**Product**
A therapy table with a powered pressing probe, carried on a frame. The therapist aims it.

**Who needs it and why**
Physiotherapy clinics treat tight muscles by long, firm pressure. Therapists' hands tire, and the pressure varies.

**Treatment**
- Press with up to 133 N and hold for 20 s
- Probe speed 25 mm/s, stroke at least 90 mm
- Contact face at 40 °C, with vibration
- Reach 1300 mm along the table and 250 mm each side of its middle
- Clear a body 380 mm deep; reach spots down to 60 mm above the pad
- Press 30° off vertical, either way, on spots 150 mm above the pad

**Patient**
- Up to 200 kg (2000 N)
- Pad comes down to 550 mm or lower for transfers, and rises to at least 720 mm

**Safety**
- IEC 60601-1 applies; skin contact never above 43 °C
- A single fault must stop the press before 165 N, without relying on software
- Stops for therapist and patient; the probe withdraws if power fails
- The patient can push the probe tip aside, in any direction, with under 100 N

**Room and supply**
- At most 2200 x 1250 mm on the floor and 2100 mm high, mains lead unplugged
- At most 200 kg empty; rolls on a smooth clinic floor and locks in place
- 120 V outlet (NEMA 5-15), 150 W

**Making and cost**
- 24 a year, built to order
- Build cost at most $15,000
- The maker is a small clinic-equipment builder: no budget for moulds or casting dies, and two fitters without a crane

# The design

## Where the 133 N goes

1. **Table and portal share one base.** An arm beside the table must reach 380 + 250 = 630 mm from the pad's edge, so 133 N bends its post with 84 N m. A portal's beam sees 133 × 0.914 / 4 = 30 N m. A portal on castors of its own could creep away under load; on a common base the thrust closes within the frame.

2. **Only the stroke and the table lift are powered.** Motors on travel, carriage, turn and tilt would add four drives and their safety circuits. The therapist aims anyway, so hand clamps serve the $15,000 aim.

3. **The frame is slotted 6063 profile.** A welded frame needs a jig and machining after welding. At 24 a year, sawn bars with M8 threads in their ends are cheaper. Uprights are 76.2 mm square and 914.4 mm apart.

## Low pad, deep patient

4. **The lifting columns hang in dropped cradles.** A drawn-in column is 300 mm long. From the floor: 38 + 300 + 15 (plate) + 38 (bearer) + 109 (pad) = 500 mm. Standing on the base beams, at 210 mm, the pad would stop at 672 mm. The stroke of 300 mm takes it to 800 mm.

5. **The beam's underside is at 1480 mm.** The tilt axis lies 141 mm lower and the drawn-in tip 417.5 mm below that, at 921 mm. That clears 421 mm over the lowest pad. With the pad up and the probe out, the tip is 21 mm above it.

## Aiming by hand

6. **Travel** runs on two size 20 profile rails, with carriages 300 mm apart under each foot. Even 133 N level at the tilt axis gives 133 × 1.13 = 150 N m, or 500 N on a pair of carriages rated 17.8 kN each. A brass clamp rod brings its lever up to about 1060 mm, within a standing therapist's reach.

7. **The carriage** hangs on one ball runner. Pressing at 30° across the table asks 133 × sin 30° = 67 N of its lock screw, which should hold about 200 N. Two keepers hook round the rail without touching, so the head cannot fall on a patient. The stops stand at 285 mm on both sides: beyond about 310 mm left, the cam lever would strike the upright if the head were turned round. The lever reaches 146 mm when level in mid-swing, which leaves a finger 457 − 146 − 285 = 26 mm.

8. **Turn** takes up to 133 × 0.013 = 1.7 N m from a thrust along the rod, because the probe runs 13 mm off the axis. Disc springs leave about 3 N m of drag; a lever raises that to an estimated 22 N m.

9. **Tilt** locks by friction. Teeth would hold harder, but the patient could not push the probe away. A cam presses a 20° double cone with 1500 N: 1500 × 0.2 × 0.026 / sin 20° = 23 N m. A flat disc would give a third of that.

## Pressing, and letting go

10. **A stepper drives a 10 x 4 ball screw through a 1:1 belt.** Air would need a compressor in the room. 25 mm/s is 375 rpm, where 0.18 N m gives 2π × 0.18 / 0.004 × 0.9 = 255 N. The return springs take 76 N at full stroke, leaving 179 N for the 133 N. An in-line motor and encoder would add 54 mm above the screw, more than the 41 mm in hand over a 380 mm body, so the motor stands beside the screw.

11. **Springs replace a brake.** Two of 0.15 N/mm pull with 45 N when the probe is in and 76 N when it is out, against an estimated 38 N of drag and weight. Without power the probe should go home.

12. **The nut only pushes.** It can lift 18 mm off its carrier, so a flat hand under the gland, up to 41 mm thick, meets the springs' 51 N, not the motor. A fist or wrist is thicker and would meet the motor's pull, which the load cell does not feel; so the motor must be off while the springs draw the probe back. The model has no circuit for that yet. The gap there has no bellows. It closes to 29 mm above the head plate and to 25 mm over its screw heads, which leaves room for a finger; rods 14 mm shorter would close it to 11 mm.

13. **All thrust passes through a 250 N load cell.** Its shroud stops 0.5 mm short of the heater ring. A phenolic spacer keeps heat from the cell. The blunt aluminium applicator conducts heat well from a 20 W cartridge.

## Stopping without software

14. Two relays in series feed motor, heater and vibration. Each has its own load-cell bridge, thermistor and comparator, and drops out above 147 N or 42 °C. Each also has a contact in the therapist's mushroom button and in the patient's switch.

15. The columns take 4 A, about 96 W, and never run during treatment, so one 150 W supply is enough.

16. Mains and lift cables share an energy chain in a trough under the pad's edge. The actuator's lead rolls on a shelf behind the beam.

## Making 24 a year

- **Bars:** sawn, drilled and tapped. The slide rail's section isn't stock. It must be milled from bar, unless the buyer agrees to pay for an extrusion die.
- **Brackets, guards, boxes:** laser cut and press-braked, with square bends; the boxes and cable brackets get pressed-in nuts.
- **Swivel, actuator and head:** mostly milled or turned from 6061 bar and plate; related bores are cut in one set-up.
- **Clamp stud, push rod, guide rod, pillars:** stainless steel, turned; the two rods and the pillars are ground.
- **Holster:** printed in PA12, which needs no mould.
- **Bought:** columns, rails, castors, touchscreen, supply, driver, motor, ball screw, bearings, bushes, load cell.

## Assembly and service

1. Bolt up the base; fit rails, castors, cradles, columns, trough and guards. Tighten the right rail only.
2. Fit feet, lower uprights and gussets, then the table top.
3. Build beams, slide rail, carriage and upper uprights as one bridge. The uprights are split at 874 mm so that two fitters can lower it on.
4. Run the portal end to end, then tighten the left rail, which has 0.5 mm of float to settle parallel.
5. Hang the swivel; fit the control station and electrics.
6. Build the actuator from its drive plate down, and plug in its leads before closing the housing.
7. Hang the actuator, calibrate force and heat, and test stops and earth bonds.

For service, the belt is felt through a plugged hole in the cap, and two connectors release the head's wiring.

## Check against the brief

- **133 N at 25 mm/s:** met by calculation, with 179 N at full stroke. With the reaction 10° off the rod it may only creep: bush friction must be worked out there, and a stronger motor fitted if 25 mm/s is missed. Holding for 20 s: to be tested.
- **Stroke:** met, 100 mm.
- **40 °C and vibration:** to be tested.
- **Reach:** met, 1470 mm along, 272 mm left and 298 mm right, with the cam lever pointing right.
- **Body depth and low spots:** met, 421 mm and 21 mm.
- **30° tilt:** reach met both ways across the table up to 285 − 389 × tan 30° = 60 mm off its middle; farther out the probe can press only outward, a miss that stays open until the buyer says whether the patient may move over instead (if not, the carriage must run 250 + 225 = 475 mm out, in a portal wider than the 1250 mm floor limit allows); that the hand clamps hold 67 N is to be tested. The full-out tip comes to 91 mm above the raised pad. At 45° it stays 173 mm above, so low flanks cannot be pressed that steeply.
- **200 kg patient:** met lying down: with 166 kg of robot, (2000 + 1630) / 4 = 908 N on a castor rated 1470 N, and 1000 N plus half the table top on a column that lifts 2000 N. Seated on the pad's end, 2000 × 1555 / 1260 = 2470 N plus table weight falls on one column. It holds 4000 N but lifts only 2000 N, so the patient must lie down first. Missed for a patient seated on a corner: one castor then carries about 2400 N against its rated 150 kg (1470 N), so patients must sit down midway along the side. Castors rated 300 kg each (2940 N) must replace them, with their plates checked for that load; taller ones may use some of the 50 mm that the lowest pad has in hand. A corner also bends one column with up to 2470 × 0.38 = 939 N m against its rated 800 N m; a brace stiff against twist must pass a third of that to the other column.
- **Pad height:** met, 500 to 800 mm.
- **165 N and 43 °C:** trips at 147 N and 42 °C; overshoot to be tested.
- **Stops:** met, the therapist's button and the patient's switch each open both relays. **Withdrawal without power:** to be tested.
- **Push aside under 100 N:** met in the tilt direction by calculation, 55 to 82 N for friction of 0.2 to 0.3. Missed across it, where the carriage lock holds about 200 N. A round, spring-held seat between swivel and actuator must give way in every direction below 100 N, even at full thrust, without dropping the actuator. Its height must fit into the 41 mm in hand over a 380 mm body.
- **Size:** met, about 1940 x 1095 x 1883 mm with the probe hanging down.
- **Mass:** estimated at 145 kg; adding up the pieces gives 166 kg. To be weighed.
- **Rolling and locking:** met, on four total-lock castors. Only 27 mm is free under the cradles, so door sills need care.
- **Supply:** met, 120 V; lifting, the heaviest load, takes about 110 W of the 24 V supply's 150 W while motor and heater are idle. At the outlet that stays below 150 W if the supply is at least 74% efficient, which its data sheet must confirm.
- **IEC 60601-1:** to be tested.
- **Cost:** not costed; a priced parts list with labour must show $15,000 or less before release. Hand aiming, stock profile and bought columns serve it.

Open weak spots: at full stroke the tilt lock slips if the reaction is about 19° off the rod (18° with the actuator 41 mm longer), so the probe must be aimed square to the skin. Trials must show how squarely therapists aim; stronger tilt springs can add only a fifth before pushing aside takes 100 N. The return springs end 5.3 mm from solid, which is tight: their coil count and length must be reworked with the spring maker's tolerances.

## Weak castors and a probe too stiff sideways

The model that follows still has the 150 kg castors, the unbraced columns and the rigid actuator mount, but no circuit that keeps the motor off while the springs draw the probe back. All four hold up its release.

design.py (build123d, millimetres) builds the pieces and their assembly, and ends with product, the parts list, where each made piece names the folder of its shop programs. Its other words: bodies: what moves as one, the first standing still; joins: how the copies of a body hold; joints: a tree, each at 0 in the pose drawn; stops: copies that meet at the end of a range; couples: gears, screws, belts and cables; springs: their two ends; cables: drawn only; order: each copy with the way it comes from, and how far; show: about six seconds of the product at work; carries: the load of its use; yearly: how many are made in a year; spec: the ratings, loads, sizes and flows of such a product; turn: leaves its place by turning; drives: what moves each axis; tools: tool points with their payload; unit: two parts of one bought reducer or screw. Part 1 of 5:

FILE: design.py
"""Pressure therapy robot: a portal that travels over a lifting table and presses a warm probe into a muscle."""

import math
from typing import NamedTuple

from build123d import *


RIGHT, LEFT, BACK, FRONT, UP, DOWN = (1, 0, 0), (-1, 0, 0), (0, 1, 0), (0, -1, 0), (0, 0, 1), (0, 0, -1)
BOTH = (-1, 1)
ON, UNDER = (Align.CENTER, Align.CENTER, Align.MIN), (Align.CENTER, Align.CENTER, Align.MAX)

# ---- Pose
PORTAL_Y, LIFT_POSE, CARRIAGE_X, TURN_POSE, TILT_POSE, PROBE_POSE = 100, 250, 93, 6, 4, 2
LIFT_STROKE, TURN_REACH, TILT_REACH, PROBE_STROKE, LEVER_SWING = 300, 170, 90, 100, 90
CARRIAGE_ENDS = (-285, 285)  # whichever way the head is turned, the cam lever stays a finger's 25 from the upright

# ---- Threads: pitch, clearance hole, counterbore for a cap screw (diameter, depth), countersink
PITCH = {3: 0.5, 4: 0.7, 5: 0.8, 6: 1, 8: 1.25, 12: 1.75}
CLEAR = {3: 3.4, 4: 4.5, 5: 5.5, 6: 6.6, 8: 9, 12: 13}
COUNTERBORE = {4: (8, 4.5), 5: (9.5, 5.5), 6: (11, 6.5), 8: (14, 8.5)}
COUNTERSINK = {6: 13.6}
CLINCH = {3: (4.2, 6.3, 1.5), 4: (5.4, 7.9, 2)}  # self-clinching nut: shank, body, height
DRILL_POINT, LEAD_IN, PRESS, RUN = 118, 0.4, 0.02, 0.03

# ---- 15-series T-slot profile, slot 8
CELL = 38.1
BAR, PORT = 2 * CELL, CELL / 2  # face of two cells; a slot or screw port from the face's middle
SLOT_W, SLOT_LIP, SLOT_DEPTH, SLOT_ROOM, SLOT_FLOOR = 8.1, 4.5, 12.2, 20, 10
PORT_D, PROFILE_WALL, PROFILE_R, CORNER_VOID, PORT_THREAD = 6.8, 2.5, 3, 4.5, 30
PLUG_T, WAY_D = 3, 12  # end caps; cable holes
WALL_DRILL = PROFILE_WALL + 2

# ---- Portal
CLEAR_W, BEAM_Z, BEAM_GAP = 914.4, 1480, 254
POST_X = CLEAR_W / 2 + CELL
LOWER_POST_L, UPPER_POST_L = 614, 1006  # both ends
LOWER_BEAM_Z = BEAM_Z + PORT
TOP_BEAM_Z = BEAM_Z + CELL + BEAM_GAP + CELL
LAMP_Z, LAMP_M, LAMP_PITCH = TOP_BEAM_Z - PORT, 10, 1
SPLICE_L, SPLICE_W, SPLICE_T, SPLICE_SCREWS = 180, 13, 6, (-70, -24, 24, 70)
WAY_X, WAY_UP, BOND_X, BOND_HOLE = -165, 200, 295, 6  # cable holes in the beams and lower uprights, rivet nuts for the earth wires
STATION_Z, STATION_SIZE, STATION_WALL, STATION_BOLT, STOP_Y, LIFT_BUTTON_YS = 1250, (68, 150, 56), 2.5, 62, 45, (-5, -45)  # stop and lift buttons, on the right upright

# ---- Base
CASTOR_D, CASTOR_W, CASTOR_H, CASTOR_TRAIL, CASTOR_AT = 100, 32, 128, 36, (445, 830)
STEEL_T = 6
BASE_Z = CASTOR_H + STEEL_T
BASE_TOP = BASE_Z + BAR
SIDE_L, CROSS_L = 1900, 2 * POST_X - CELL
COLUMN_Y, CRADLE_SPAN = 630, 120
CROSS_YS = sorted(s * COLUMN_Y + t * CRADLE_SPAN for s in BOTH for t in BOTH)
CASTOR_PLATE = [(-65, -99, 8), (69, -99, 8), (69, 55, 8), (15, 55, 8), (-65, -20, 8)]  # about the castor's stem
CASTOR_SIDE_HOLES = [(POST_X - CASTOR_AT[0], y) for y in (-45, 35)]
CASTOR_CROSS_HOLE = (-45, CROSS_YS[-1] - CASTOR_AT[1])
CRADLE_W, CRADLE_R, CRADLE_DROP, CRADLE_WEB, CRADLE_END, CRADLE_BOLT = 200, 14, 96, 82, 145, 80
CRADLE_Z = BASE_Z - CRADLE_DROP
COLUMN_W, COLUMN_H, STAGE_W, STAGE_L, RAM_W, RAM_L, COLUMN_BOLT = 120, 272, 108, 266, 96, 270, 35  # three tubes, 300 long when drawn in
TRACK_L, TRACK_W, TRACK_H, TRACK_WAIST, TRACK_SINK, TRACK_THREAD = 1860, 20, 17.5, 14.6, 8.5, 10  # size 20 profile rail
TRACK_HOLES = range(-900, 901, 60)  # tapped from below, so that the top is smooth and the runners wipe it clean
TRACK_SCREWS, TRACK_FLOAT = TRACK_HOLES[::5], 0.5  # enough for a rail that lies flat under 50 kg; how far it can shift to lie parallel
RUNNER_L, RUNNER_W, RUNNER_H, RUNNER_GAP, RUNNER_Y, RUNNER_BOLT = 77.5, 44, 30, 4.6, 150, (16, 18)
BUFFER_D, BUFFER_H, END_STOP_T = 25, 20, 15
GUARD_T, GUARD_R, GUARD_SCREWS = 3, 4, range(-870, 871, 290)
GUARD_FOOT, GUARD_STEP, GUARD_TOP, GUARD_OUT, GUARD_LIP = 16, 15, 45, 19, 4.5  # from its screws; its top ends clear of the runners
TROUGH_X, TROUGH_W, TROUGH_H, TROUGH_T, TROUGH_FROM, TROUGH_TO = -335, 80, 40, 3, -870, 900  # a channel, under the pad's edge
TROUGH_SCREWS, TROUGH_CLIPS, LINK_X = [(19, y) for y in CROSS_YS], [(-10, 70), (-10, 690), (14, 70), (14, 570)], 140
CHAIN_X, CHAIN_SIZE, CHAIN_WAY, CHAIN_R, CHAIN_L, CHAIN_TAB, CHAIN_BOLT = -352, (36, 23), (26, 17), 55, 1020, 25, 9  # energy chain
INLET_BOX_SIZE, INLET_BOX_RETURN, INLET_BOX_BOLTS, COVER_BOLT = (64, 120, 68), 20, [(22, -28), (-22, 28)], 47  # in the trough's rear end
INLET_CUT, INLET_BOLT = (27.5, 47.5), 20  # IEC 60320 C14
BASE_EARTH, BASE_GLAND, CABLE_GLAND_HOLE = (0, -12), (-14, 22), 16.2  # the gland's place is x and z on the box's front wall
TROUGH_BONDS, BEAM_BOND, BEARER_BOND = [(-1, 680), (1, -680), (1, -560), (1, 560)], -690, -500  # earth wires: the trough's side and y; along a beam and a bearer
COLUMN_BOND, RAM_BOND, BOND_THREAD = 235, 7, 5.8  # a column's earth screws: over its foot, and under its top

# ---- Feet
FOOT_L, FOOT_T = 390, 20
FOOT_Z = BASE_TOP + RUNNER_H
POST_Z = FOOT_Z + FOOT_T
SPLICE_Z = POST_Z + LOWER_POST_L
POST_TOP = SPLICE_Z + UPPER_POST_L
GUSSET_T, GUSSET_L, GUSSET_H, GUSSET_FOOT_Y, GUSSET_POST_Z, GUSSET_CLIP = 6, 360, 170, 100, 145, (30, 100)
TRAVEL_REACH = SIDE_L / 2 - BUFFER_H - FOOT_L / 2
BRACKET_Z, BRACKET_BOLT, BRACKET_OUT = 48, 10, 118  # the chain's bracket, on a gusset
BRAKE_Y, BRAKE_D, BRAKE_L, BRAKE_TIP, BRAKE_THREAD, BRAKE_PIN = 60, 12, 810, (9, 6), 45, (4, 10)  # clamp rod, behind the right upright
BRAKE_INDEX = 60  # the lever is lifted and set here with the rod tight, 80 degrees short of the upright
STEADY_Z, STEADY_SIZE = 985, (60, 20, 35)  # the block that steadies it under its lever

# ---- Table
PAD_W, PAD_L, PAD_TOP, PAD_CORNER, PAD_EDGE = 760, 1850, 750, 40, 13
COVER_T, FOAM_T, BOARD_T, WELT_D = 1, 93, 15, 3
BOARD_Z = PAD_TOP - COVER_T - FOAM_T - BOARD_T
BEARER_L, BEARER_X, BEARER_BOLTS = 1700, 200, (-760, 0, 760)
COLUMN_PLATE_L, COLUMN_PLATE_W, COLUMN_PLATE_T, COLUMN_PLATE_BOLT = 420, 160, 15, 60
COLUMN_TOP = BOARD_Z - CELL - COLUMN_PLATE_T  # at its lowest it leaves 28 for a finger over the column's body
TEE_FLANGE, TEE_T, TEE_BARREL, TEE_H = 22, 1.5, 10, 11
STAPLE_UP, STAPLE_XS, STAPLE_YS = 8, range(-300, 301, 200), range(-850, 851, 340)

# ---- Control box; its own x and y lie in the back plate's inner face, its z points to the viewer
PANEL_W, PANEL_H, PANEL_DEEP, PANEL_RETURN, THIN_T = 650, BEAM_GAP - 0.6, 68, 20, 1.5
SCREEN_W, SCREEN_H, SCREEN_PROUD, SCREEN_CUT, SCREEN_DEEP = 271, 213, 6, (260, 202), 34
GLASS_H, DISPLAY_W, DISPLAY_H, DISPLAY_GAP = 150, 225, 128, 1
SCREEN_CLAMP, CLAMP_SCREW_L = (100, 106), 20
SHEET_T, BACK_TOP, SHELF_L, SHELF_STRIP, SHELF_DROP, SHELF_OUT = 2, 160, 900, 130, 165, 32
BACK_BOLTS = [(x, s * (BEAM_GAP / 2 + PORT)) for x in (-290, 0, 290) for s in BOTH]
PANEL_BOLTS = [(s * (PANEL_W / 2 - 13), t * 100) for s in BOTH for t in BOTH]
SUPPLY_AT, SUPPLY_SIZE, SUPPLY_BOLT = (235, -30), (97, 159, 30), (38.5, 58.5)
DRIVER_AT, DRIVER_SIZE, DRIVER_BOLT = (-240, -20), (69, 116, 27), 54
MAINS_AT, EARTH_AT, PANEL_EARTH = (250, 92), (295, 55), (10, 42)  # the last is y and z on the panel's right side
GROMMETS, GROMMET_HOLE = [(-70, -45), (-200, 95)], 20
BACK_CLIPS = [(10, -55), (-270, 86)]
VENTS, VENT_SIZE = [(x, -90) for x in range(-120, 121, 12)] + [(x, 105) for x in range(-120, 121, 12)], (4, 30)
PCB_T, PCB_CORNER, PCB_EDGE, PCB_LIFT, CONTROL_SIZE, SWITCH_SIZE = 1.6, 2, 5, 8, (120, 90), (160, 100)
CONTROL_BOLT, SWITCH_BOLT = ([side / 2 - PCB_EDGE for side in size] for size in (CONTROL_SIZE, SWITCH_SIZE))
SWITCH_BOLTS = [(x, s * SWITCH_BOLT[1]) for x in (-SWITCH_BOLT[0], 8, SWITCH_BOLT[0]) for s in BOTH]  # the middle pair bears the push on its plugs
CONTROL_AT, SWITCH_AT = (-66, 30), (97, 25)  # the relays, 25.5 high, stand beside the screen's body
CONTROL_PLUGS = {"link": (52, 0), "screen": (22, 36), "driver": (-46, 12), "sensor": (-30, -38)}
SWITCH_PLUGS = {"supply": (73, 20), "link": (-73, 0), "station": (26, 43), "patient": (-4, 43), "lamp left": (-32, 43), "lamp right": (-20, 43),
                "driver": (-52, 43), "head": (-40, -43), "lift signals": (-8, -43), "lift": (30, -43)}
CLIP_W, CLIP_T = 10, 1.2
CORD_D, LEAD_D, SWITCH_CORD_D = 7, 9, 4  # mains and lift cables; the actuator's hybrid lead; the patient's cord
CORD_CLIPS, BEAM_CLIPS, HOLSTER_Z, PENDANT_D, PENDANT_L = (600, 1150, 1700), (-330, 150), 1250, 22, 80

# ---- Slide rail and carriage; heights are measured down from the lower beam
SLIDE_L, SLIDE_W, SLIDE_BASE, NECK_W, NECK_TO, TEE_W, SLIDE_H = 908, 72, 20, 60, 26, 66, 31
CHANNEL_W, SLIDE_WEB, SLIDE_BOLTS = 52, 12, (-405, -135, 135, 405)  # a profile rail hangs in its channel
CROSS_TRACK_L, CROSS_TRACK_X, CROSS_TRACK_HOLES = 655, sum(CARRIAGE_ENDS) / 2, range(-300, 301, 60)
CARRIAGE_W, KEEPER_DROP, KEEPER_T, BLOCK_T, ADAPTER_T = 100, 21, 12, 21, 21.5
BLOCK_DROP = KEEPER_DROP + KEEPER_T
ADAPTER_DROP = BLOCK_DROP + BLOCK_T
KEEPER_IN, KEEPER_REBATE, KEEPER_LIP, KEEPER_BOLT = 30.8, 33.8, 4.2, (20, 43.5)
LOCK_X, LOCK_DROP, LOCK_L, KNOB_D = 31, 28, 32, 32
RUNNER_SEAT = (RUNNER_W + 0.1, SLIDE_WEB + RUNNER_H - BLOCK_DROP)  # width and depth of the runner's slot in the block
BLOCK_BORE, BLOCK_BOLT, STOP_PIN_AT, STOP_PIN_L, STOP_PIN_UP = 34, 40, (43, 18), 45, 18
BUMPER_D, BUMPER_H, BUMPER_BLOCK, BUMPER_BOLT = 15, 15, (20, 50, 18), 8
TURN_LOCK_SIZE, TURN_LOCK_BOLT = (30, 32, 10), (8, 15)  # behind the adapter; its screws are measured from the lock's thread
ARM_X, ARM_W, ARM_T, ARM_R, ARM_BOLT, ARM_FOOT, ARM_STEP, ARM_OUT, ARM_TOP, ARM_CLIP = 20, 32, 3, 6, 8, 8, 18, 30, 80, 72  # cable arm, from its screws

# ---- Swivel; heights are measured from the tilt axis
ROUND_D, RING_D, KNUCKLE_BASE, KNUCKLE_NOTCH, KNUCKLE_END, KNUCKLE_R, KNUCKLE_GAP = 76.2, 83, 59, 41, 29, 29, 1
FLANGE_T, MOUNT_T, RING_GAP = 6, 9, 0.5
PIVOT_DROP = ADAPTER_DROP + ADAPTER_T + RING_GAP + FLANGE_T + KNUCKLE_BASE
BOLT_CIRCLE, PILOT_D, PILOT_H = 50, 30, 2
POST_D, POST_L, POST_END, POST_RELIEF, POST_BUSH, SPRING_WELL = 20, 17, 33, (9.4, 3.15), (23, 16.5, 30, 1.5), (40, 5.5)
TURN_RING, TURN_PIN_R, TILT_PIN_R, PIN_D, PIN_L, PIN_OUT, GROOVE_W, GROOVE_DEEP = (64, 80, 2), 26, 12.5, 6, 16, 5, 8, 5
TILT_DISC, CONE_ANGLE, DISC_SEAT, DISC_SEAT_R = (38, 54, 10), 20, 5, 0.5  # a double cone, which grips three times as hard as a flat disc and still lets go
STUD_D, STUD_BUSH, WELL_D, WELL_X = 10, (12, 15), 20.5, 26
STUD_END, STUD_SHOULDER, STUD_NECK, EYE_D, EYE_T, EYE_FROM, STUD_RELIEF = -46, -29, 33, 12, 8, 44, (6.2, 2)
TILT_SPRINGS, TILT_SPRING_H, TURN_SPRINGS, TURN_SPRING_H = 5, 1.175, 2, 1.38  # disc springs in series, each as fitted; free 1.45 and 1.6
TILT_NESTED = 2  # the cam works these at every aiming, so they stand in nested pairs, pressed only half flat
CAM_X, CAM_R, CAM_THROW, CAM_PAST, CAM_PIN, SEAT_D, SEAT_BORE = 57, 11, 1.1, 8, 6, 20, 12.2
LEVER_W, LEVER_L, LEVER_T, LEVER_DROOP, LEVER_BLEND = 20, 82, 9, 30, 8
SEAT_TO = CAM_X - CAM_R - CAM_THROW

# ---- Actuator; heights are measured down from the tilt axis, with the probe drawn in
BODY_W, BODY_WALL, BODY_R, CAP_H, SEAM_T, TUBE_L, END_T, ROD_X = 76.2, 3.2, 2, 28, 4, 156, 5, 13
CAP_DROP = KNUCKLE_BASE + MOUNT_T
SEAM_DROP = CAP_DROP + CAP_H
TUBE_DROP = SEAM_DROP + SEAM_T
END_DROP = TUBE_DROP + TUBE_L
CAP_SCREW_DROP, CAP_PLUG_DROP, BOARD_SCREWS, NOSE_W, NOSE_H, NOSE_FLANGE = 7, 14, [(ROD_X, 159), (-ROD_X, 245)], 27, 10, (29, 3.5)
ROD_D, GUIDE_D, GUIDE_Y, CONDUIT_D, CONDUIT_WALL, CONDUIT_AT = 16, 10, 26, 6, 0.5, (11, 21)
ROD_VENT_D, ROD_VENTS = 2, (10, 17)  # cross holes, above the head plate
CAP_BORE, SPIGOT_BORE, SPIGOT_L, MOUNT_GRIP = 66, 56, 11, 6
TIE, DOWELS, DRIVE_PLUG, END_PLUG, TIE_WELL = 30.5, [(24, -31), (-24, 31)], 4.5, 4, (11.5, 4)
TUBE_SEAT_W, TUBE_SEAT_R, TUBE_SEAT_L, PLUG_PLAY = 70.4, 3.5, 5, 0.06  # milled in both ends of the housing, to line the plates up
MOTOR_W, MOTOR_L, MOTOR_BOLT, MOTOR_PILOT, MOTOR_SHAFT, ENCODER_L = 35, 42, 13, 22, (5, 22), 12  # NEMA 14
BELT_SPAN, SKEW = 30, 15  # the belt is turned so far one way, and the flanges of nut and bearing the other, to leave room for the return springs
SKEW_COS, SKEW_SIN = math.cos(math.radians(SKEW)), math.sin(math.radians(SKEW))
MOTOR_X, MOTOR_Y = ROD_X - BELT_SPAN * SKEW_COS, -BELT_SPAN * SKEW_SIN
MOTOR_SHIFT, HEAD_RELIEF = 0.5, (9, 3)  # it slides so far each way to tension the belt; room in the cap for its screws' heads
BOSS_D, BOSS_H, BEARING, BEARING_LIP, SPACER_L = 26, 5.5, (8, 19, 6), 16.5, 2.5
RETAINER_T, RETAINER_D, RETAINER_BOLT, RETAINER_BORE, OVAL_END_R = 2, 21, 15, 16, 4
BEARING_NIP = 0.1  # the pair stands out of its seat, so that the retainer clamps it
BEARING_DROP = TUBE_DROP + DRIVE_PLUG + BEARING_NIP
BELT_DROP, BELT_PITCH, BELT_W, PULLEY_TEETH, PULLEY_BELT = 80.5, 2, 6, 22, 11.5
SCREW_D, SCREW_LEAD, SCREW_L, SCREW_JOURNAL, SCREW_END = 10, 4, 140, 19, (6, 35.5)
NUT_D, NUT_L, NUT_FLANGE, NUT_BOLT, NUT_PLAY = 18, 20, (21, 4), 14, 0.2
NUT_BOLTS = [(s * NUT_BOLT * SKEW_SIN, s * NUT_BOLT * SKEW_COS) for s in BOTH]
NUT_LIFT, SHOULDER, SHOULDER_HEAD = 18, (4, 30), (7, 3)  # the nut only pushes: it lifts so far off the carrier, on two shoulder screws
CARRIER_DROP, CARRIER_H, NUT_SEAT, REAR_STEP, MAGNET_AT = 107, 41, 7, (17.5, 18), (-4.5, 30)  # behind the step the head's lead loops over it
CARRIER_LEFT, CARRIER_RIGHT, CARRIER_FRONT, CARRIER_BACK, EAR_T, EAR_R = -10.5, 21, -25, 33.5, 5, 9.5
PILLARS, PILLAR_D, PILLAR_HEAD, PILLAR_NECK, PILLAR_SEAT = [(11.5, -19.5), (-24, 20)], 14, (18.5, 1.5), (15.2, 3), 4  # from plate to plate, placed from the screw
PILLAR_BUSH, PILLAR_WAY = (16, EAR_T), 14.5  # the front pillar guides the carrier; the rear one only passes through it
PILLAR_L = END_DROP - END_PLUG + PILLAR_SEAT - SEAM_DROP
PILLAR_PLAY = 0.5  # under each head, so that the tie rods clamp the housing and not the pillars
RETURN_WIRE, RETURN_D, RETURN_COILS, RETURN_FREE, RETURN_ROOM = 1.2, 18, 29, 290, 20  # a return spring on each pillar, 0.15 N/mm
RETURN_DROP = SEAM_DROP + PILLAR_L - PILLAR_HEAD[1]
RETURN_L = RETURN_DROP - CARRIER_DROP - EAR_T - PROBE_POSE
ROD_BORE, GLAND_D, ROD_BUSH, GUIDE_BUSH = 11, 24, (18, 12, 24, 1), (12, 9, 15, 1)
WIPER_H, WIPER_GROOVE, WIPER_LIP = 7, (24, 4), (22, 1)  # the groove of a snap-in wiper 16 x 24 x 4/7, and the lip that keeps it in
SOCKET_AT, SOCKET_M, SOCKET_PITCH, LOOP_CLIP_SPOTS = (-19, 190), 16, 1, [(-2, 222), (-22, 242)]
HEAD_LEAD_D, LOOP_EYE, LOOP_CLIP_SIZE = 3.8, 2.8, (7, 7, 5.6)  # fifteen fine cores; how far its clips hold it off the wall
SENSOR_SIZE, SENSOR_AT, SENSOR_LIFT = (140, 44), (-5, 180), 6
SENSOR_BOLTS = [(SENSOR_AT[1] - drop, x - SENSOR_AT[0]) for x, drop in BOARD_SCREWS]
SENSOR_HALLS = [(SENSOR_AT[1] - CARRIER_DROP - MAGNET_AT[1] - out, ROD_X + MAGNET_AT[0] - SENSOR_AT[0]) for out in (0, PROBE_STROKE)]
SENSOR_PLUGS = {name: (x, -7) for name, x in (("cell", -57), ("heater", -50), ("motor", -43), ("encoder", -36), ("drive", -25), ("signals", -16))}  # toward the open end

# ---- Head; heights are measured down from the top of the head plate
HEAD_DROP, PLATE_W, PLATE_T, SHROUD_H, HEAD_GAP, HEATER_H, SHROUD_BOLT_Y, SEAM = 300, 32, 16, 25, 0.5, 16, -26, 0.5
BLADE_T, BLADE_RIM, BLADE_ROOT, BLADE_BLEND, BLADE_EDGE = 21, 5, 12, 25, 4  # the applicator is a round bar, scooped on two sides to a blunt blade
BLADE_L, BLADE_CORNER = 60, 15
RING_PLUG = (135, 3)  # a small screw in the cell ring: its angle, and its height over the seam
PLATE_PLUG = (4, 5)  # a small set screw in the head plate's front end: right of its middle, and under its top
ROD_SEAT, SHROUD_ROOF, SHROUD_BORE, GAUGE_D, GAUGE_H, GAUGE_CIRCLE, INSULATOR_T, INSULATOR_SLOT = 10, 5, 66, 40, 18, 32, 6, 6
GAUGE_BOLTS = [(GAUGE_CIRCLE / 2 * math.cos(math.radians(a)), GAUGE_CIRCLE / 2 * math.sin(math.radians(a))) for a in (60, 120, 240, 300)]
GAUGE_DROP = PLATE_T + SHROUD_ROOF
HEATER_DROP = PLATE_T + SHROUD_H + HEAD_GAP
HEATER_WELL = GAUGE_DROP + GAUGE_H + INSULATOR_T - HEATER_DROP
HORN_D, HORN_L, CARTRIDGE_D, CARTRIDGE_L, TIP_SCREW_DROP, HORN_GROOVE = 20, 16, 6, 20, 3.5, (18.4, 5)
SHAKER, CUTOUT = ((-26, 0), (10, 22, 10)), ((26, -8), (7, 16, 4))  # place and size
THERMISTOR, THERMISTOR_SPOTS = (3, 8), [(s * 4, 25) for s in BOTH]
CELL_PLUG, HEATER_PLUG = ((-6, 26), (14, 4.2, 12.5)), ((26, 2), (4.2, 14, 8.8))  # mated pairs under the roof of the cell ring
ROD_L = HEAD_DROP + ROD_SEAT - CARRIER_DROP - NUT_SEAT - NUT_L
GUIDE_L = HEAD_DROP + ROD_SEAT - CARRIER_DROP - REAR_STEP[1]
CONDUIT_L = HEAD_DROP + PLATE_T - CARRIER_DROP - REAR_STEP[1]
TIP_DROP = HEATER_DROP + HEATER_H + BLADE_L


# ================================================================ Features

class Bore(NamedTuple):
    """A hole from its mouth along a direction. Kinds: drill, tap, ream, flat (a flat floor), seat (a close fit with a flat floor), sink."""
    at: tuple
    along: tuple
    d: float
    depth: float
    kind: str = "drill"
    blind: bool = False
    pitch: float = 0

    @property
    def pilot(self):
        """Diameter and depth of the drill that goes first."""
        if self.kind == "tap":
            return round(self.d - self.pitch + 0.01, 1), self.depth + 3 * self.pitch * self.blind
        if self.kind == "ream":
            return round(self.d - 0.2, 1), self.depth + 1 * self.blind
        return self.d, self.depth


def bores(mouths, along, d, depth, kind="drill", blind=False, pitch=0):
    return [Bore(tuple(at), along, d, depth, kind, blind, pitch or (PITCH[d] if kind == "tap" else 0)) for at in mouths]


def counterbored(mouths, along, m, through, deep=None):
    d, usual = COUNTERBORE[m]
    return bores(mouths, along, CLEAR[m], through) + bores(mouths, along, d, deep or usual, "flat")


def countersunk(mouths, along, m, through):
    return bores(mouths, along, CLEAR[m], through) + bores(mouths, along, COUNTERSINK[m], COUNTERSINK[m] / 2, "sink")


def cut(holes):
    """Cuts the holes in the part that is being built; close fits get their lead-in."""
    for hole in holes:
        with Locations(Plane(hole.at, z_dir=hole.along)):
            if hole.kind == "sink":
                Cone(hole.d / 2, 0, hole.depth, align=ON, mode=Mode.SUBTRACT)
                continue
            Cylinder(hole.d / 2, hole.depth, align=ON, mode=Mode.SUBTRACT)
            if hole.kind in ("ream", "seat"):
                Cone(hole.d / 2 + LEAD_IN, hole.d / 2 - LEAD_IN, 2 * LEAD_IN, align=ON, mode=Mode.SUBTRACT)
            if hole.blind:
                d, depth = hole.pilot
                Cylinder(d / 2, depth, align=ON, mode=Mode.SUBTRACT)
                with Locations((0, 0, depth)):
                    Cone(d / 2, 0, d / 2 / math.tan(math.radians(DRILL_POINT / 2)), align=ON, mode=Mode.SUBTRACT)


def corners(x, y, z=0):
    return [(s * x, t * y, z) for s in BOTH for t in BOTH]


def level(spots, z=0):
    return [(x, y, z) for x, y in spots]


def about(centre, spots):
    return [(centre[0] + p[0], centre[1] + p[1]) for p in spots]


def flange_bolts(z):
    half = BOLT_CIRCLE / 2 * math.cos(math.radians(45))
    return corners(half, half, z)


def outline(points, plane=Plane.XY):
    """A closed sketch through (x, y) or (x, y, corner radius)."""
    with BuildSketch(plane) as shape:
        with BuildLine():
            Polyline([p[:2] for p in points], close=True)
        make_face()
        for x, y, r in (p for p in points if len(p) > 2 and p[2]):
            fillet(shape.vertices().sort_by_distance((x, y, 0))[0], r)
    return shape.sketch


def turned(points):
    """Revolves a half section of (radius, z) about z, in the part that is being built."""
    revolve(outline(points, Plane.XZ), Axis.Z)


def relief(m, size, shoulder, way):
    """Half section of a thread's relief (diameter, width) at a shoulder; the thread lies above (1) or below it (-1)."""
    d, w = size
    return [(m / 2, shoulder + way * w), (d / 2, shoulder + way * w), (d / 2, shoulder)]


def strip(points, t, r, plane):
    """The section of a bent sheet of thickness t about a middle line with square bends of inside radius r."""
    ways = [(Vector(b) - Vector(a)).normalized() for a, b in zip(points, points[1:])]
    sides = {1: [], -1: []}
    for k, point in enumerate(points):
        before, after = ways[max(k - 1, 0)], ways[min(k, len(ways) - 1)]
        turn = round(before.cross(after).Z)
        across = Vector(-before.Y, before.X) + (Vector(-after.Y, after.X) if turn else Vector())
        for side, edge in sides.items():
            p = Vector(point) + across * (side * t / 2)
            edge.append((p.X, p.Y, (r if turn == side else r + t) if turn else 0))
    return outline(sides[1] + sides[-1][::-1], plane)


def annulus(bore, outside):
    with BuildSketch() as shape:
        Circle(outside / 2)
        Circle(bore / 2, mode=Mode.SUBTRACT)
    return shape.sketch


def oval(d, bolt):
    """A two-bolt flange, long along y."""
    with BuildSketch() as shape:
        with BuildLine():
            slope = math.asin((d / 2 - OVAL_END_R) / bolt)
            waist, end = (Vector(r * math.cos(slope), y + r * math.sin(slope)) for r, y in ((d / 2, 0), (OVAL_END_R, bolt)))
            for s in BOTH:
                ThreePointArc(waist * s, (s * d / 2, 0), (s * waist.X, -s * waist.Y))
                ThreePointArc(end * s, (0, s * (bolt + OVAL_END_R)), (-s * end.X, s * end.Y))
                for t in BOTH:
                    Line((s * waist.X, t * waist.Y), (s * end.X, t * end.Y))
        make_face()
    return shape.sketch


def groove_angle(reach, radius):
    """Half the arc of a stop groove's middle line, so that its pin meets the end after that many degrees."""
    return reach - math.degrees((GROOVE_W - PIN_D) / 2 / radius)


def stop_groove(reach, radius):
    """An arc slot that lies evenly about +x."""
    half = groove_angle(reach, radius)
    with BuildSketch() as groove:
        SlotArc(CenterArc((0, 0), radius, -half, 2 * half), GROOVE_W)
    return groove.sketch


def profile_section(rows):
    """T-slot profile, two cells wide and one or two high."""
    half_h, neck, slant = rows * PORT, PORT - SLOT_DEPTH, (SLOT_ROOM - SLOT_FLOOR) / 2
    half = [(SLOT_W / 2, 0), (SLOT_W / 2, -SLOT_LIP), (SLOT_ROOM / 2, -SLOT_LIP), (SLOT_ROOM / 2, slant - SLOT_DEPTH), (SLOT_FLOOR / 2, -SLOT_DEPTH)]
    slot = outline([(-x, y) for x, y in half[::-1]] + half)
    ports_y = (-PORT, PORT) if rows == 2 else (0,)
    quarter = [(neck, half_h - PROFILE_WALL), (neck, half_h - SLOT_DEPTH + slant - 1), (SLOT_DEPTH, half_h - 2 * neck)]
    if rows == 2:
        quarter.append((SLOT_DEPTH, SLOT_DEPTH + PROFILE_WALL))
        quarter += [(y, x) for x, y in quarter[::-1]]
    side = quarter + [(x, -y) for x, y in quarter[::-1]]
    with BuildSketch() as section:
        RectangleRounded(BAR, 2 * half_h, PROFILE_R)
        with Locations(*[Location((x, s * half_h), 90 - 90 * s) for x in (-PORT, PORT) for s in BOTH], *[Location((s * CELL, y), -90 * s) for y in ports_y for s in BOTH]):
            add(slot, mode=Mode.SUBTRACT)
        with Locations(*[(x, y) for x in (-PORT, PORT) for y in ports_y]):
            Circle(PORT_D / 2, mode=Mode.SUBTRACT)
        with GridLocations(BAR - 2 * CORNER_VOID, 2 * half_h - 2 * CORNER_VOID, 2, 2):
            Rectangle(CORNER_VOID, CORNER_VOID, mode=Mode.SUBTRACT)
        add(outline([(-x, -y) for x, y in side[::-1]] + side[::-1]), mode=Mode.SUBTRACT)
    return section.sketch


def ports(rows, z, along):
    return bores([(x, y, z) for x in (-PORT, PORT) for y in ((-PORT, PORT) if rows == 2 else (0,))], along, 8, PORT_THREAD, "tap")


def profile(rows, start, length, holes):
    with BuildPart() as bar:
        extrude(Pos(0, 0, start) * profile_section(rows), length, dir=UP)
        cut(holes)
    return bar.part


def plate(shape, t, holes):
    """A flat piece from z = 0 up, with round holes (x, y, diameter)."""
    with BuildPart() as flat:
        extrude(shape, t, dir=UP)
        for x, y, d in holes:
            with Locations((x, y, t)):
                Hole(d / 2)
    return flat.part


def rounded_box(w, h, r):
    return [(-w / 2, -h / 2, r), (w / 2, -h / 2, r), (w / 2, h / 2, r), (-w / 2, h / 2, r)]


# ================================================================ Base and table

CROSS_SCREW_HOLES = counterbored([(x, PORT, z) for x in (-PORT, PORT) for z in CROSS_YS], FRONT, 8, CELL, SLOT_DEPTH)
TRACK_SCREW_HOLES = ([hole for s in BOTH for hole in bores([(s * CELL, 0, z) for z in TRACK_SCREWS], (-s, 0, 0), 6 + 2 * TRACK_FLOAT, CELL)]
                     + bores([(-CELL, 0, z) for z in TRACK_SCREWS], RIGHT, COUNTERBORE[6][0], SLOT_DEPTH, "flat"))
SIDE_BEAM_HOLES = CROSS_SCREW_HOLES + TRACK_SCREW_HOLES + ports(1, -SIDE_L / 2, UP) + ports(1, SIDE_L / 2, DOWN) + bores([(0, -PORT, BEAM_BOND)], BACK, BOND_HOLE, WALL_DRILL)
CROSS_MEMBER_HOLES = ports(1, -CROSS_L / 2, UP) + ports(1, CROSS_L / 2, DOWN)
BEARER_HOLES = counterbored([(PORT, PORT, z) for z in BEARER_BOLTS], FRONT, 8, CELL, SLOT_DEPTH) + bores([(0, PORT, BEARER_BOND)], FRONT, BOND_HOLE, WALL_DRILL)


def make_side_beam():
    return profile(1, -SIDE_L / 2, SIDE_L, SIDE_BEAM_HOLES)


def make_cross_member():
    return profile(1, -CROSS_L / 2, CROSS_L, CROSS_MEMBER_HOLES)


def make_table_bearer():
    return profile(1, -BEARER_L / 2, BEARER_L, BEARER_HOLES)


CASTOR_PLATE_HOLES = [(0, 0, CLEAR[12])] + [(x, y, CLEAR[8]) for x, y in (*CASTOR_SIDE_HOLES, CASTOR_CROSS_HOLE)]


def make_castor_plate():
    return plate(outline(CASTOR_PLATE), STEEL_T, CASTOR_PLATE_HOLES)


COLUMN_PLATE_HOLES = bores(corners(COLUMN_BOLT, COLUMN_BOLT) + corners(BEARER_X - PORT, COLUMN_PLATE_BOLT), UP, CLEAR[8], COLUMN_PLATE_T)


def make_column_plate():
    with BuildPart() as top:
        extrude(outline(rounded_box(COLUMN_PLATE_L, COLUMN_PLATE_W, 10)), COLUMN_PLATE_T, dir=UP)
        cut(COLUMN_PLATE_HOLES)
    return top.part


CRADLE_HALF = [(CRADLE_WEB, -STEEL_T / 2), (CRADLE_WEB, CRADLE_DROP - STEEL_T / 2), (CRADLE_END, CRADLE_DROP - STEEL_T / 2)]
CRADLE_LINE = [(-y, z) for y, z in CRADLE_HALF[::-1]] + CRADLE_HALF


def make_column_cradle():
    with BuildPart() as cradle:
        extrude(strip(CRADLE_LINE, STEEL_T, CRADLE_R, Plane.YZ), CRADLE_W / 2, both=True)
        cut(bores(corners(COLUMN_BOLT, COLUMN_BOLT) + corners(CRADLE_BOLT, CRADLE_SPAN, CRADLE_DROP), DOWN, CLEAR[8], STEEL_T))
    return cradle.part


CHAIN_SPOTS = [(CHAIN_X - TROUGH_X + s * CHAIN_BOLT, 0) for s in BOTH]
INLET_BOX_AT = (0, TROUGH_TO - INLET_BOX_SIZE[1] / 2)
TROUGH_NUTS = TROUGH_CLIPS + CHAIN_SPOTS + about(INLET_BOX_AT, INLET_BOX_BOLTS)
TROUGH_WAY, TROUGH_BOND_MOUTHS = (TROUGH_W / 2, COLUMN_Y, TROUGH_H / 2), [(s * TROUGH_W / 2, y, TROUGH_H / 2) for s, y in TROUGH_BONDS]
TROUGH_HOLES = (bores(level(TROUGH_SCREWS), UP, CLEAR[6], TROUGH_T) + bores(level(TROUGH_NUTS), UP, CLINCH[4][0], TROUGH_T) + bores(level(about(INLET_BOX_AT, [BASE_EARTH])), UP, 4, TROUGH_T)
                + bores([TROUGH_WAY], LEFT, WAY_D, TROUGH_T) + [Bore(at, (-s, 0, 0), BOND_HOLE, TROUGH_T) for at, (s, _) in zip(TROUGH_BOND_MOUTHS, TROUGH_BONDS)])


def make_cable_trough():
    """Bears a step of 800 N with 80 MPa, and is the base's earth bar."""
    with BuildPart() as trough:
        with BuildSketch(Plane.XZ.offset(-TROUGH_FROM)):
            Rectangle(TROUGH_W, TROUGH_H, align=(Align.CENTER, Align.MIN))
            with Locations((0, TROUGH_T)):
                Rectangle(TROUGH_W - 2 * TROUGH_T, TROUGH_H, align=(Align.CENTER, Align.MIN), mode=Mode.SUBTRACT)
        extrude(amount=TROUGH_FROM - TROUGH_TO)
        cut(TROUGH_HOLES)
    return trough.part


INLET_BOX_X, INLET_BOX_Y, INLET_BOX_H = INLET_BOX_SIZE[0] / 2, INLET_BOX_SIZE[1] / 2, INLET_BOX_SIZE[2]
INLET_BOX_HALF = [(INLET_BOX_Y - SHEET_T / 2, SHEET_T / 2), (INLET_BOX_Y - SHEET_T / 2, INLET_BOX_H - SHEET_T / 2), (INLET_BOX_Y - INLET_BOX_RETURN, INLET_BOX_H - SHEET_T / 2)]
INLET_BOX_LINE = [(-y, z) for y, z in INLET_BOX_HALF[::-1]] + INLET_BOX_HALF
INLET_WALL, BASE_GLAND_AT = Plane((0, INLET_BOX_Y, INLET_BOX_H / 2), LEFT, BACK), (BASE_GLAND[0], -INLET_BOX_Y, BASE_GLAND[1])
INLET_SPOTS, COVER_SPOTS = [(s * INLET_BOLT, INLET_BOX_Y, INLET_BOX_H / 2) for s in BOTH], [(0, s * COVER_BOLT, INLET_BOX_H) for s in BOTH]
COVER_LINE = [(s * (INLET_BOX_X + 1.5 * SHEET_T), z) for s in BOTH for z in (SEAM, INLET_BOX_H + SHEET_T / 2)[::-s]]


def make_inlet_box():
    """Holds the fused inlet and the base's earth point, ahead of all moving cable."""
    with BuildPart() as box:
        extrude(strip(INLET_BOX_LINE, SHEET_T, SHEET_T, Plane.YZ), INLET_BOX_X, both=True)
        with BuildSketch(INLET_WALL):
            RectangleRounded(*INLET_CUT, 1)
        extrude(amount=-SHEET_T, mode=Mode.SUBTRACT)
        cut(bores(INLET_SPOTS, FRONT, CLINCH[3][0], SHEET_T) + bores([BASE_GLAND_AT], BACK, CABLE_GLAND_HOLE, SHEET_T) + bores(COVER_SPOTS, DOWN, CLINCH[4][0], SHEET_T)
            + bores(level([*INLET_BOX_BOLTS, BASE_EARTH]), UP, CLEAR[4], SHEET_T))
    return box.part


def make_inlet_cover():
    with BuildPart() as cover:
        extrude(strip(COVER_LINE, SHEET_T, SHEET_T, Plane.XZ), INLET_BOX_Y, both=True)
        cut(bores(COVER_SPOTS, UP, CLEAR[4], SHEET_T) + bores([(0, 0, INLET_BOX_H)], UP, 4, SHEET_T))
    return cover.part


BUFFER_UP = FOOT_Z + FOOT_T / 2 - BASE_Z - CELL
END_STOP_TOP = BUFFER_UP + BUFFER_D / 2 + 2
END_STOP_HOLES = bores([(0, s * PORT, 0) for s in BOTH], UP, CLEAR[8], END_STOP_T) + bores([(0, BUFFER_UP, 0)], UP, 6, END_STOP_T, "tap")


def make_travel_stop():
    """Closes a side beam's end, and holds a buffer square against the portal's foot."""
    with BuildPart() as stop:
        extrude(outline([(-PORT, -CELL, PROFILE_R), (PORT, -CELL, PROFILE_R), (PORT, END_STOP_TOP, 12), (-PORT, END_STOP_TOP, 12)]), END_STOP_T, dir=UP)
        cut(END_STOP_HOLES)
    return stop.part


GUARD_LINE = [(GUARD_T / 2, -GUARD_FOOT), (GUARD_T / 2, GUARD_STEP), (GUARD_OUT + GUARD_T / 2, GUARD_STEP), (GUARD_OUT + GUARD_T / 2, GUARD_TOP - GUARD_T / 2), (GUARD_LIP, GUARD_TOP - GUARD_T / 2)]


def make_rail_guard():
    """Keeps shoes and clothes off a track. Its top is turned in to a round-edged tread just under the portal's foot, which bears a step of 800 N."""
    with BuildPart() as guard:
        extrude(strip(GUARD_LINE, GUARD_T, GUARD_R, Plane.XZ), TRACK_L / 2, both=True)
        cut(bores([(0, y, 0) for y in GUARD_SCREWS], RIGHT, CLEAR[6], GUARD_T))
    return guard.part


PAD_CORE = rounded_box(PAD_W - 2 * COVER_T, PAD_L - 2 * COVER_T, PAD_CORNER - COVER_T)
TEE_SPOTS = [(s * (BEARER_X + PORT), y) for s in BOTH for y in BEARER_BOLTS]
TABLE_BOARD_HOLES = bores(level(TEE_SPOTS, BOARD_T), DOWN, TEE_BARREL, BOARD_T) + bores(level(TEE_SPOTS, BOARD_T), DOWN, TEE_FLANGE + 1, TEE_T, "flat")


def make_table_board():
    with BuildPart() as board:
        extrude(outline(PAD_CORE), BOARD_T, dir=UP)
        cut(TABLE_BOARD_HOLES)
    return board.part


def cushion(shape, height, edge):
    with BuildPart() as pad:
        extrude(outline(shape), height, dir=UP)
        fillet(pad.edges().group_by(Axis.Z)[-1], edge)
    return pad.part


def make_table_foam():
    return cushion(PAD_CORE, FOAM_T, PAD_EDGE - COVER_T)


def make_table_cover():
    with BuildPart() as cover:
        add(cushion(rounded_box(PAD_W, PAD_L, PAD_CORNER), BOARD_T + FOAM_T + COVER_T, PAD_EDGE))
        add(cushion(PAD_CORE, BOARD_T + FOAM_T, PAD_EDGE - COVER_T), mode=Mode.SUBTRACT)
    return cover.part


# ================================================================ Portal

RUNNER_SPOTS = [(x, s * RUNNER_Y + y) for s in BOTH for x, y, _ in corners(*RUNNER_BOLT)]
FOOT_HOLES = (counterbored(level(RUNNER_SPOTS, FOOT_T), DOWN, 5, FOOT_T) + counterbored(corners(PORT, PORT), UP, 8, FOOT_T)
              + [hole for s in BOTH for hole in bores([(s * CELL, t * GUSSET_FOOT_Y, FOOT_T / 2) for t in BOTH], (-s, 0, 0), 8, 17, "tap", True)]
              + bores([(0, BRAKE_Y, FOOT_T)], DOWN, BRAKE_D, FOOT_T, "tap"))
FOOT_PLAN = rounded_box(BAR, FOOT_L, 5)


def make_foot():
    with BuildPart() as foot:
        extrude(outline(FOOT_PLAN), FOOT_T, dir=UP)
        cut(FOOT_HOLES)
    return foot.part


GUSSET = [(-GUSSET_L / 2, 0, 3), (GUSSET_L / 2, 0, 3), (GUSSET_L / 2, FOOT_T, 6), (CELL, GUSSET_H, 6), (-CELL, GUSSET_H, 6), (-GUSSET_L / 2, FOOT_T, 6)]
GUSSET_FOOT_SPOTS, GUSSET_POST_SPOTS = [(s * GUSSET_FOOT_Y, FOOT_T / 2) for s in BOTH], [(s * PORT, GUSSET_POST_Z) for s in BOTH]
GUSSET_HOLES = [(x, y, CLEAR[8]) for x, y in GUSSET_FOOT_SPOTS + GUSSET_POST_SPOTS]
GUSSET_TAPS = bores(level([GUSSET_CLIP, *[(s * BRACKET_BOLT, BRACKET_Z) for s in BOTH]], GUSSET_T), DOWN, 4, GUSSET_T, "tap")


def make_gusset():
    with BuildPart() as gusset:
        add(plate(outline(GUSSET), GUSSET_T, GUSSET_HOLES))
        cut(GUSSET_TAPS)
    return gusset.part


BRACKET_TOP, BRACKET_CHAIN = BASE_TOP + TROUGH_T + 2 * CHAIN_R - FOOT_Z - BRACKET_Z, CLEAR_W / 2 - GUSSET_T + CHAIN_X
BRACKET_LINE = [(ARM_T / 2, -ARM_FOOT), (ARM_T / 2, BRACKET_TOP - ARM_T / 2), (BRACKET_OUT, BRACKET_TOP - ARM_T / 2)]
BRACKET_SPOTS = [(0, BRACKET_CHAIN + s * CHAIN_BOLT) for s in BOTH]


def make_chain_bracket():
    with BuildPart() as bracket:
        extrude(strip(BRACKET_LINE, ARM_T, ARM_R, Plane.YZ), ARM_W / 2, both=True)
        cut(bores([(s * BRACKET_BOLT, 0, 0) for s in BOTH], BACK, CLEAR[4], ARM_T) + bores(level(BRACKET_SPOTS, BRACKET_TOP), DOWN, CLINCH[4][0], ARM_T))
    return bracket.part


BRAKE_R = BRAKE_D / 2
BRAKE_POINT = [(0, 0), (BRAKE_TIP[0] / 2, 0), (BRAKE_TIP[0] / 2, BRAKE_TIP[1]), (BRAKE_R, BRAKE_TIP[1] + BRAKE_R - BRAKE_TIP[0] / 2)]

BRAKE_END = [(0, BRAKE_L), (BRAKE_R - SEAM, BRAKE_L), (BRAKE_R, BRAKE_L - SEAM)]
CLAMP_ROD_HOLES = bores([(0, BRAKE_R, BRAKE_L - BRAKE_PIN[1])], FRONT, BRAKE_PIN[0] + 0.1, BRAKE_D)


def make_clamp_rod():
    """Screws down through the foot; its soft point, at the origin, bears on the track's top between the runners."""
    with BuildPart() as clamp:
        turned(BRAKE_POINT + BRAKE_END[::-1])
        cut(CLAMP_ROD_HOLES)
    return clamp.part


STEADY_HOLES = (bores([(s * PORT, 0, STEADY_SIZE[2]) for s in BOTH], DOWN, CLEAR[6], STEADY_SIZE[2])
                + bores([(0, STEADY_SIZE[1] / 2, BRAKE_Y - CELL)], FRONT, BRAKE_D + 0.5, STEADY_SIZE[1]))


def make_rod_steady():
    with BuildPart() as steady:
        Box(*STEADY_SIZE, align=ON)
        cut(STEADY_HOLES)
    return steady.part


# An upright's +x is its outer face. The beam screws' heads go down to its inner core, so that they clamp no hollow.
BEAM_BOLT_ZS = (LOWER_BEAM_Z, TOP_BEAM_Z - PORT, TOP_BEAM_Z + PORT)
LOWER_UPRIGHT_HOLES = ports(2, 0, UP) + bores([(-CELL, 0, WAY_UP)], RIGHT, WAY_D, WALL_DRILL)
BEAM_BOLT_MOUTHS, BEAM_BOLT_WELL = [(CELL, y, z - SPLICE_Z) for y in (-PORT, PORT) for z in BEAM_BOLT_ZS], (16, CELL + SLOT_DEPTH)
UPPER_UPRIGHT_HOLES = (bores(BEAM_BOLT_MOUTHS, LEFT, CLEAR[8], BAR) + bores(BEAM_BOLT_MOUTHS, LEFT, *BEAM_BOLT_WELL, "flat")
                       + bores([(-CELL, 0, z - SPLICE_Z) for z in (LOWER_BEAM_Z, LAMP_Z)], RIGHT, WAY_D, WALL_DRILL) + bores([(0, -CELL, STATION_Z - SPLICE_Z)], BACK, WAY_D, WALL_DRILL)
                       + bores([(CELL, 0, LAMP_Z - SPLICE_Z)], LEFT, LAMP_M, WALL_DRILL, "tap", pitch=LAMP_PITCH))
LOWER_BEAM_HOLES = (ports(1, -CLEAR_W / 2, UP) + ports(1, CLEAR_W / 2, DOWN) + bores([(0, PORT, s * WAY_X) for s in BOTH], FRONT, WAY_D, WALL_DRILL)
                    + bores([(0, PORT, BOND_X)], FRONT, BOND_HOLE, WALL_DRILL))
TOP_BEAM_HOLES = (ports(2, -CLEAR_W / 2, UP) + ports(2, CLEAR_W / 2, DOWN) + bores([(0, -CELL, WAY_X)], BACK, WAY_D, WALL_DRILL)
                  + bores([(0, -CELL, BOND_X)], BACK, BOND_HOLE, WALL_DRILL))
SPLICE_BAR_HOLES = bores([(x, 0, 0) for x in SPLICE_SCREWS], DOWN, 8, SPLICE_T, "tap")


def make_lower_upright():
    return profile(2, 0, LOWER_POST_L, LOWER_UPRIGHT_HOLES)


def make_upper_upright():
    return profile(2, 0, UPPER_POST_L, UPPER_UPRIGHT_HOLES)


def make_lower_beam():
    return profile(1, -CLEAR_W / 2, CLEAR_W, LOWER_BEAM_HOLES)


def make_top_beam():
    return profile(2, -CLEAR_W / 2, CLEAR_W, TOP_BEAM_HOLES)


def make_splice_bar():
    with BuildPart() as bar:
        Box(SPLICE_L, SPLICE_W, SPLICE_T, align=UNDER)
        cut(SPLICE_BAR_HOLES)
    return bar.part


SLIDE_HALF = [(SLIDE_W / 2, 0, 1.5), (SLIDE_W / 2, -SLIDE_BASE, 1.5), (NECK_W / 2, -SLIDE_BASE, 0.5), (NECK_W / 2, -NECK_TO, 0.5), (TEE_W / 2, -NECK_TO, 0.5),
              (TEE_W / 2, -SLIDE_H, 0.5), (CHANNEL_W / 2, -SLIDE_H, 0.5), (CHANNEL_W / 2, -SLIDE_WEB, 0.5)]
SLIDE_SECTION = [(-x, y, r) for x, y, r in SLIDE_HALF] + SLIDE_HALF[::-1]
BUMPER_XS = [end + s * (STOP_PIN_AT[0] + PIN_D / 2 + BUMPER_H) for s, end in zip(BOTH, CARRIAGE_ENDS)]  # where the buffers stand on their blocks
SLIDE_RAIL_HOLES = (counterbored([(x, -SLIDE_H, z) for x in (-PORT, PORT) for z in SLIDE_BOLTS], BACK, 6, SLIDE_H, SLIDE_H - SLIDE_WEB + COUNTERBORE[6][1])
                    + bores([(0, -SLIDE_WEB, CROSS_TRACK_X + z) for z in CROSS_TRACK_HOLES], BACK, 5, SLIDE_WEB, "tap")
                    + bores([(t * BUMPER_BOLT, -SLIDE_WEB, x + s * BUMPER_BLOCK[0] / 2) for s, x in zip(BOTH, BUMPER_XS) for t in BOTH], BACK, 5, SLIDE_WEB, "tap"))


def make_slide_rail():
    with BuildPart() as rail:
        extrude(outline(SLIDE_SECTION), SLIDE_L / 2, both=True)
        cut(SLIDE_RAIL_HOLES)
    return rail.part


BUMPER_SPOT = (0, STOP_PIN_AT[1], -BUMPER_BLOCK[2] / 2)
CARRIAGE_STOP_HOLES = (counterbored([(BUMPER_BLOCK[0] / 2, s * BUMPER_BOLT, -BUMPER_BLOCK[2]) for s in BOTH], UP, 5, BUMPER_BLOCK[2])
                       + bores([BUMPER_SPOT], RIGHT, 4, BUMPER_BLOCK[0], "tap"))


def make_carriage_stop():
    """Hangs in the slide rail's channel, and holds a buffer square against the carriage's pin."""
    with BuildPart() as stop:
        Box(*BUMPER_BLOCK, align=(Align.MIN, Align.CENTER, Align.MAX))
        cut(CARRIAGE_STOP_HOLES)
    return stop.part


PANEL_HALF = [((PANEL_W - THIN_T) / 2, PANEL_DEEP - THIN_T / 2), ((PANEL_W - THIN_T) / 2, THIN_T / 2), (PANEL_W / 2 - PANEL_RETURN, THIN_T / 2)]
PANEL_LINE = [(-x, z) for x, z in PANEL_HALF[::-1]] + PANEL_HALF


def make_screen_panel():
    with BuildPart() as panel:
        extrude(strip(PANEL_LINE, THIN_T, THIN_T, Plane.XZ), PANEL_H / 2, both=True)
        with BuildSketch(Plane.XY.offset(PANEL_DEEP)):
            RectangleRounded(*SCREEN_CUT, 2)
        extrude(amount=-THIN_T, mode=Mode.SUBTRACT)
        cut(bores(level(PANEL_BOLTS), UP, CLINCH[4][0], THIN_T) + bores([(PANEL_W / 2, *PANEL_EARTH)], LEFT, 4, THIN_T))
    return panel.part


SUPPLY_SPOTS = about(SUPPLY_AT, corners(*SUPPLY_BOLT))
DRIVER_SPOTS = about(DRIVER_AT, [(0, s * DRIVER_BOLT) for s in BOTH])
STANDOFF_SPOTS = about(CONTROL_AT, corners(*CONTROL_BOLT)) + about(SWITCH_AT, SWITCH_BOLTS)
BACK_PLATE_HOLES = [(x, y, d) for spots, d in ((BACK_BOLTS, CLEAR[6]), (PANEL_BOLTS, CLEAR[4]), (SUPPLY_SPOTS, CLEAR[3]), (DRIVER_SPOTS + BACK_CLIPS, CLINCH[4][0]),
                                               (STANDOFF_SPOTS, CLINCH[3][0]), ([EARTH_AT], 4), ([MAINS_AT], CABLE_GLAND_HOLE), (GROMMETS, GROMMET_HOLE)) for x, y in spots]
BACK_LINE = [(BACK_TOP, -SHEET_T / 2), (SHEET_T / 2 - SHELF_DROP, -SHEET_T / 2), (SHEET_T / 2 - SHELF_DROP, -SHELF_OUT)]
BACK_HALF = [(SHELF_L / 2, -SHELF_STRIP, 3), (PANEL_W / 2, -SHELF_STRIP, 3), (PANEL_W / 2, BACK_TOP, 3)]


def make_back_plate():
    """Carries the electrics; its lower flange is the shelf on which the actuator's lead rolls."""
    half = [(SHELF_L / 2, -SHELF_DROP, 0), *BACK_HALF]
    with BuildPart() as back:
        extrude(strip(BACK_LINE, SHEET_T, SHEET_T, Plane.YZ), SHELF_L / 2, both=True)
        extrude(outline(half + [(-x, y, r) for x, y, r in half[::-1]]), SHELF_OUT, dir=DOWN, mode=Mode.INTERSECT)
        with BuildSketch():
            for x, y, d in BACK_PLATE_HOLES:
                with Locations((x, y)):
                    Circle(d / 2)
            with Locations(*VENTS):
                SlotOverall(VENT_SIZE[1], VENT_SIZE[0], rotation=90)
        extrude(amount=-SHEET_T, mode=Mode.SUBTRACT)
    return back.part


HOLSTER_WALL, HOLSTER_BACK, HOLSTER_H, HOLSTER_EAR, HOLSTER_OUT, HOLSTER_WASHER = 3, 4, 45, 20, 24, (6.4, 18, 1.6)


def make_holster():
    """A cup for the patient's stop switch, slotted for its cord; it hangs by the ear's hole at the origin."""
    bore = PENDANT_D / 2 + 0.4
    with BuildPart() as holster:
        with BuildSketch(Plane.XY.offset(-HOLSTER_EAR)):
            with Locations((0, HOLSTER_OUT)):
                Circle(bore + HOLSTER_WALL)
            Rectangle(PENDANT_D - 2, HOLSTER_OUT, align=(Align.CENTER, Align.MIN))
        extrude(amount=-HOLSTER_H)
        with BuildSketch(Plane.XZ):
            with Locations((0, -HOLSTER_EAR / 2 - 2)):
                RectangleRounded(PENDANT_D - 2, 2 * HOLSTER_EAR + 4, 4)
            Circle(CLEAR[6] / 2, mode=Mode.SUBTRACT)
        extrude(amount=-HOLSTER_BACK)
        with Locations((0, HOLSTER_OUT, -HOLSTER_EAR)):
            Cylinder(bore, HOLSTER_H - HOLSTER_WALL, align=UNDER, mode=Mode.SUBTRACT)
            Cone(bore - 1, bore + 1, 2, align=UNDER, mode=Mode.SUBTRACT)
        with BuildSketch(Plane.XY.offset(-HOLSTER_EAR)):
            SlotCenterPoint((0, HOLSTER_OUT + bore), (0, HOLSTER_OUT), 6)
        extrude(amount=-HOLSTER_H, mode=Mode.SUBTRACT)
    return holster.part


def make_board(size, holes):
    return plate(outline(rounded_box(*size, PCB_CORNER)), PCB_T, [(p[0], p[1], 3.2) for p in holes])


def make_controller_board():
    return make_board(CONTROL_SIZE, corners(*CONTROL_BOLT))


def make_switching_board():
    return make_board(SWITCH_SIZE, SWITCH_BOLTS)


def make_sensor_board():
    return make_board(SENSOR_SIZE, SENSOR_BOLTS)


# ================================================================ Carriage

KEEPER_SPOTS = [(s * KEEPER_BOLT[0], KEEPER_BOLT[1]) for s in BOTH]
KEEPER_HOLES = (counterbored(level(KEEPER_SPOTS), DOWN, 5, KEEPER_T)
                + bores([(-LOCK_X, CARRIAGE_W / 2, KEEPER_DROP - LOCK_DROP)], FRONT, 6, CARRIAGE_W / 2 - KEEPER_REBATE, "tap"))


def make_keeper():
    """Hooks over one edge of the rail's head without touching it, so that the head cannot fall on a patient; the lock screw goes into whichever keeper is in front."""
    with BuildPart() as keeper:
        with Locations((0, KEEPER_IN, 0)):
            Box(CARRIAGE_W, CARRIAGE_W / 2 - KEEPER_IN, KEEPER_T, align=(Align.CENTER, Align.MIN, Align.MAX))
        with Locations((0, KEEPER_REBATE, -KEEPER_LIP)):
            Box(CARRIAGE_W, KEEPER_REBATE, KEEPER_T, align=(Align.CENTER, Align.MAX, Align.MAX), mode=Mode.SUBTRACT)
        cut(KEEPER_HOLES)
    return keeper.part


CARRIAGE_PLAN = rounded_box(CARRIAGE_W, CARRIAGE_W, 0)
STOP_PIN_SPOTS, BLOCK_FLOOR = [(s * STOP_PIN_AT[0], s * STOP_PIN_AT[1]) for s in BOTH], BLOCK_T - RUNNER_SEAT[1]
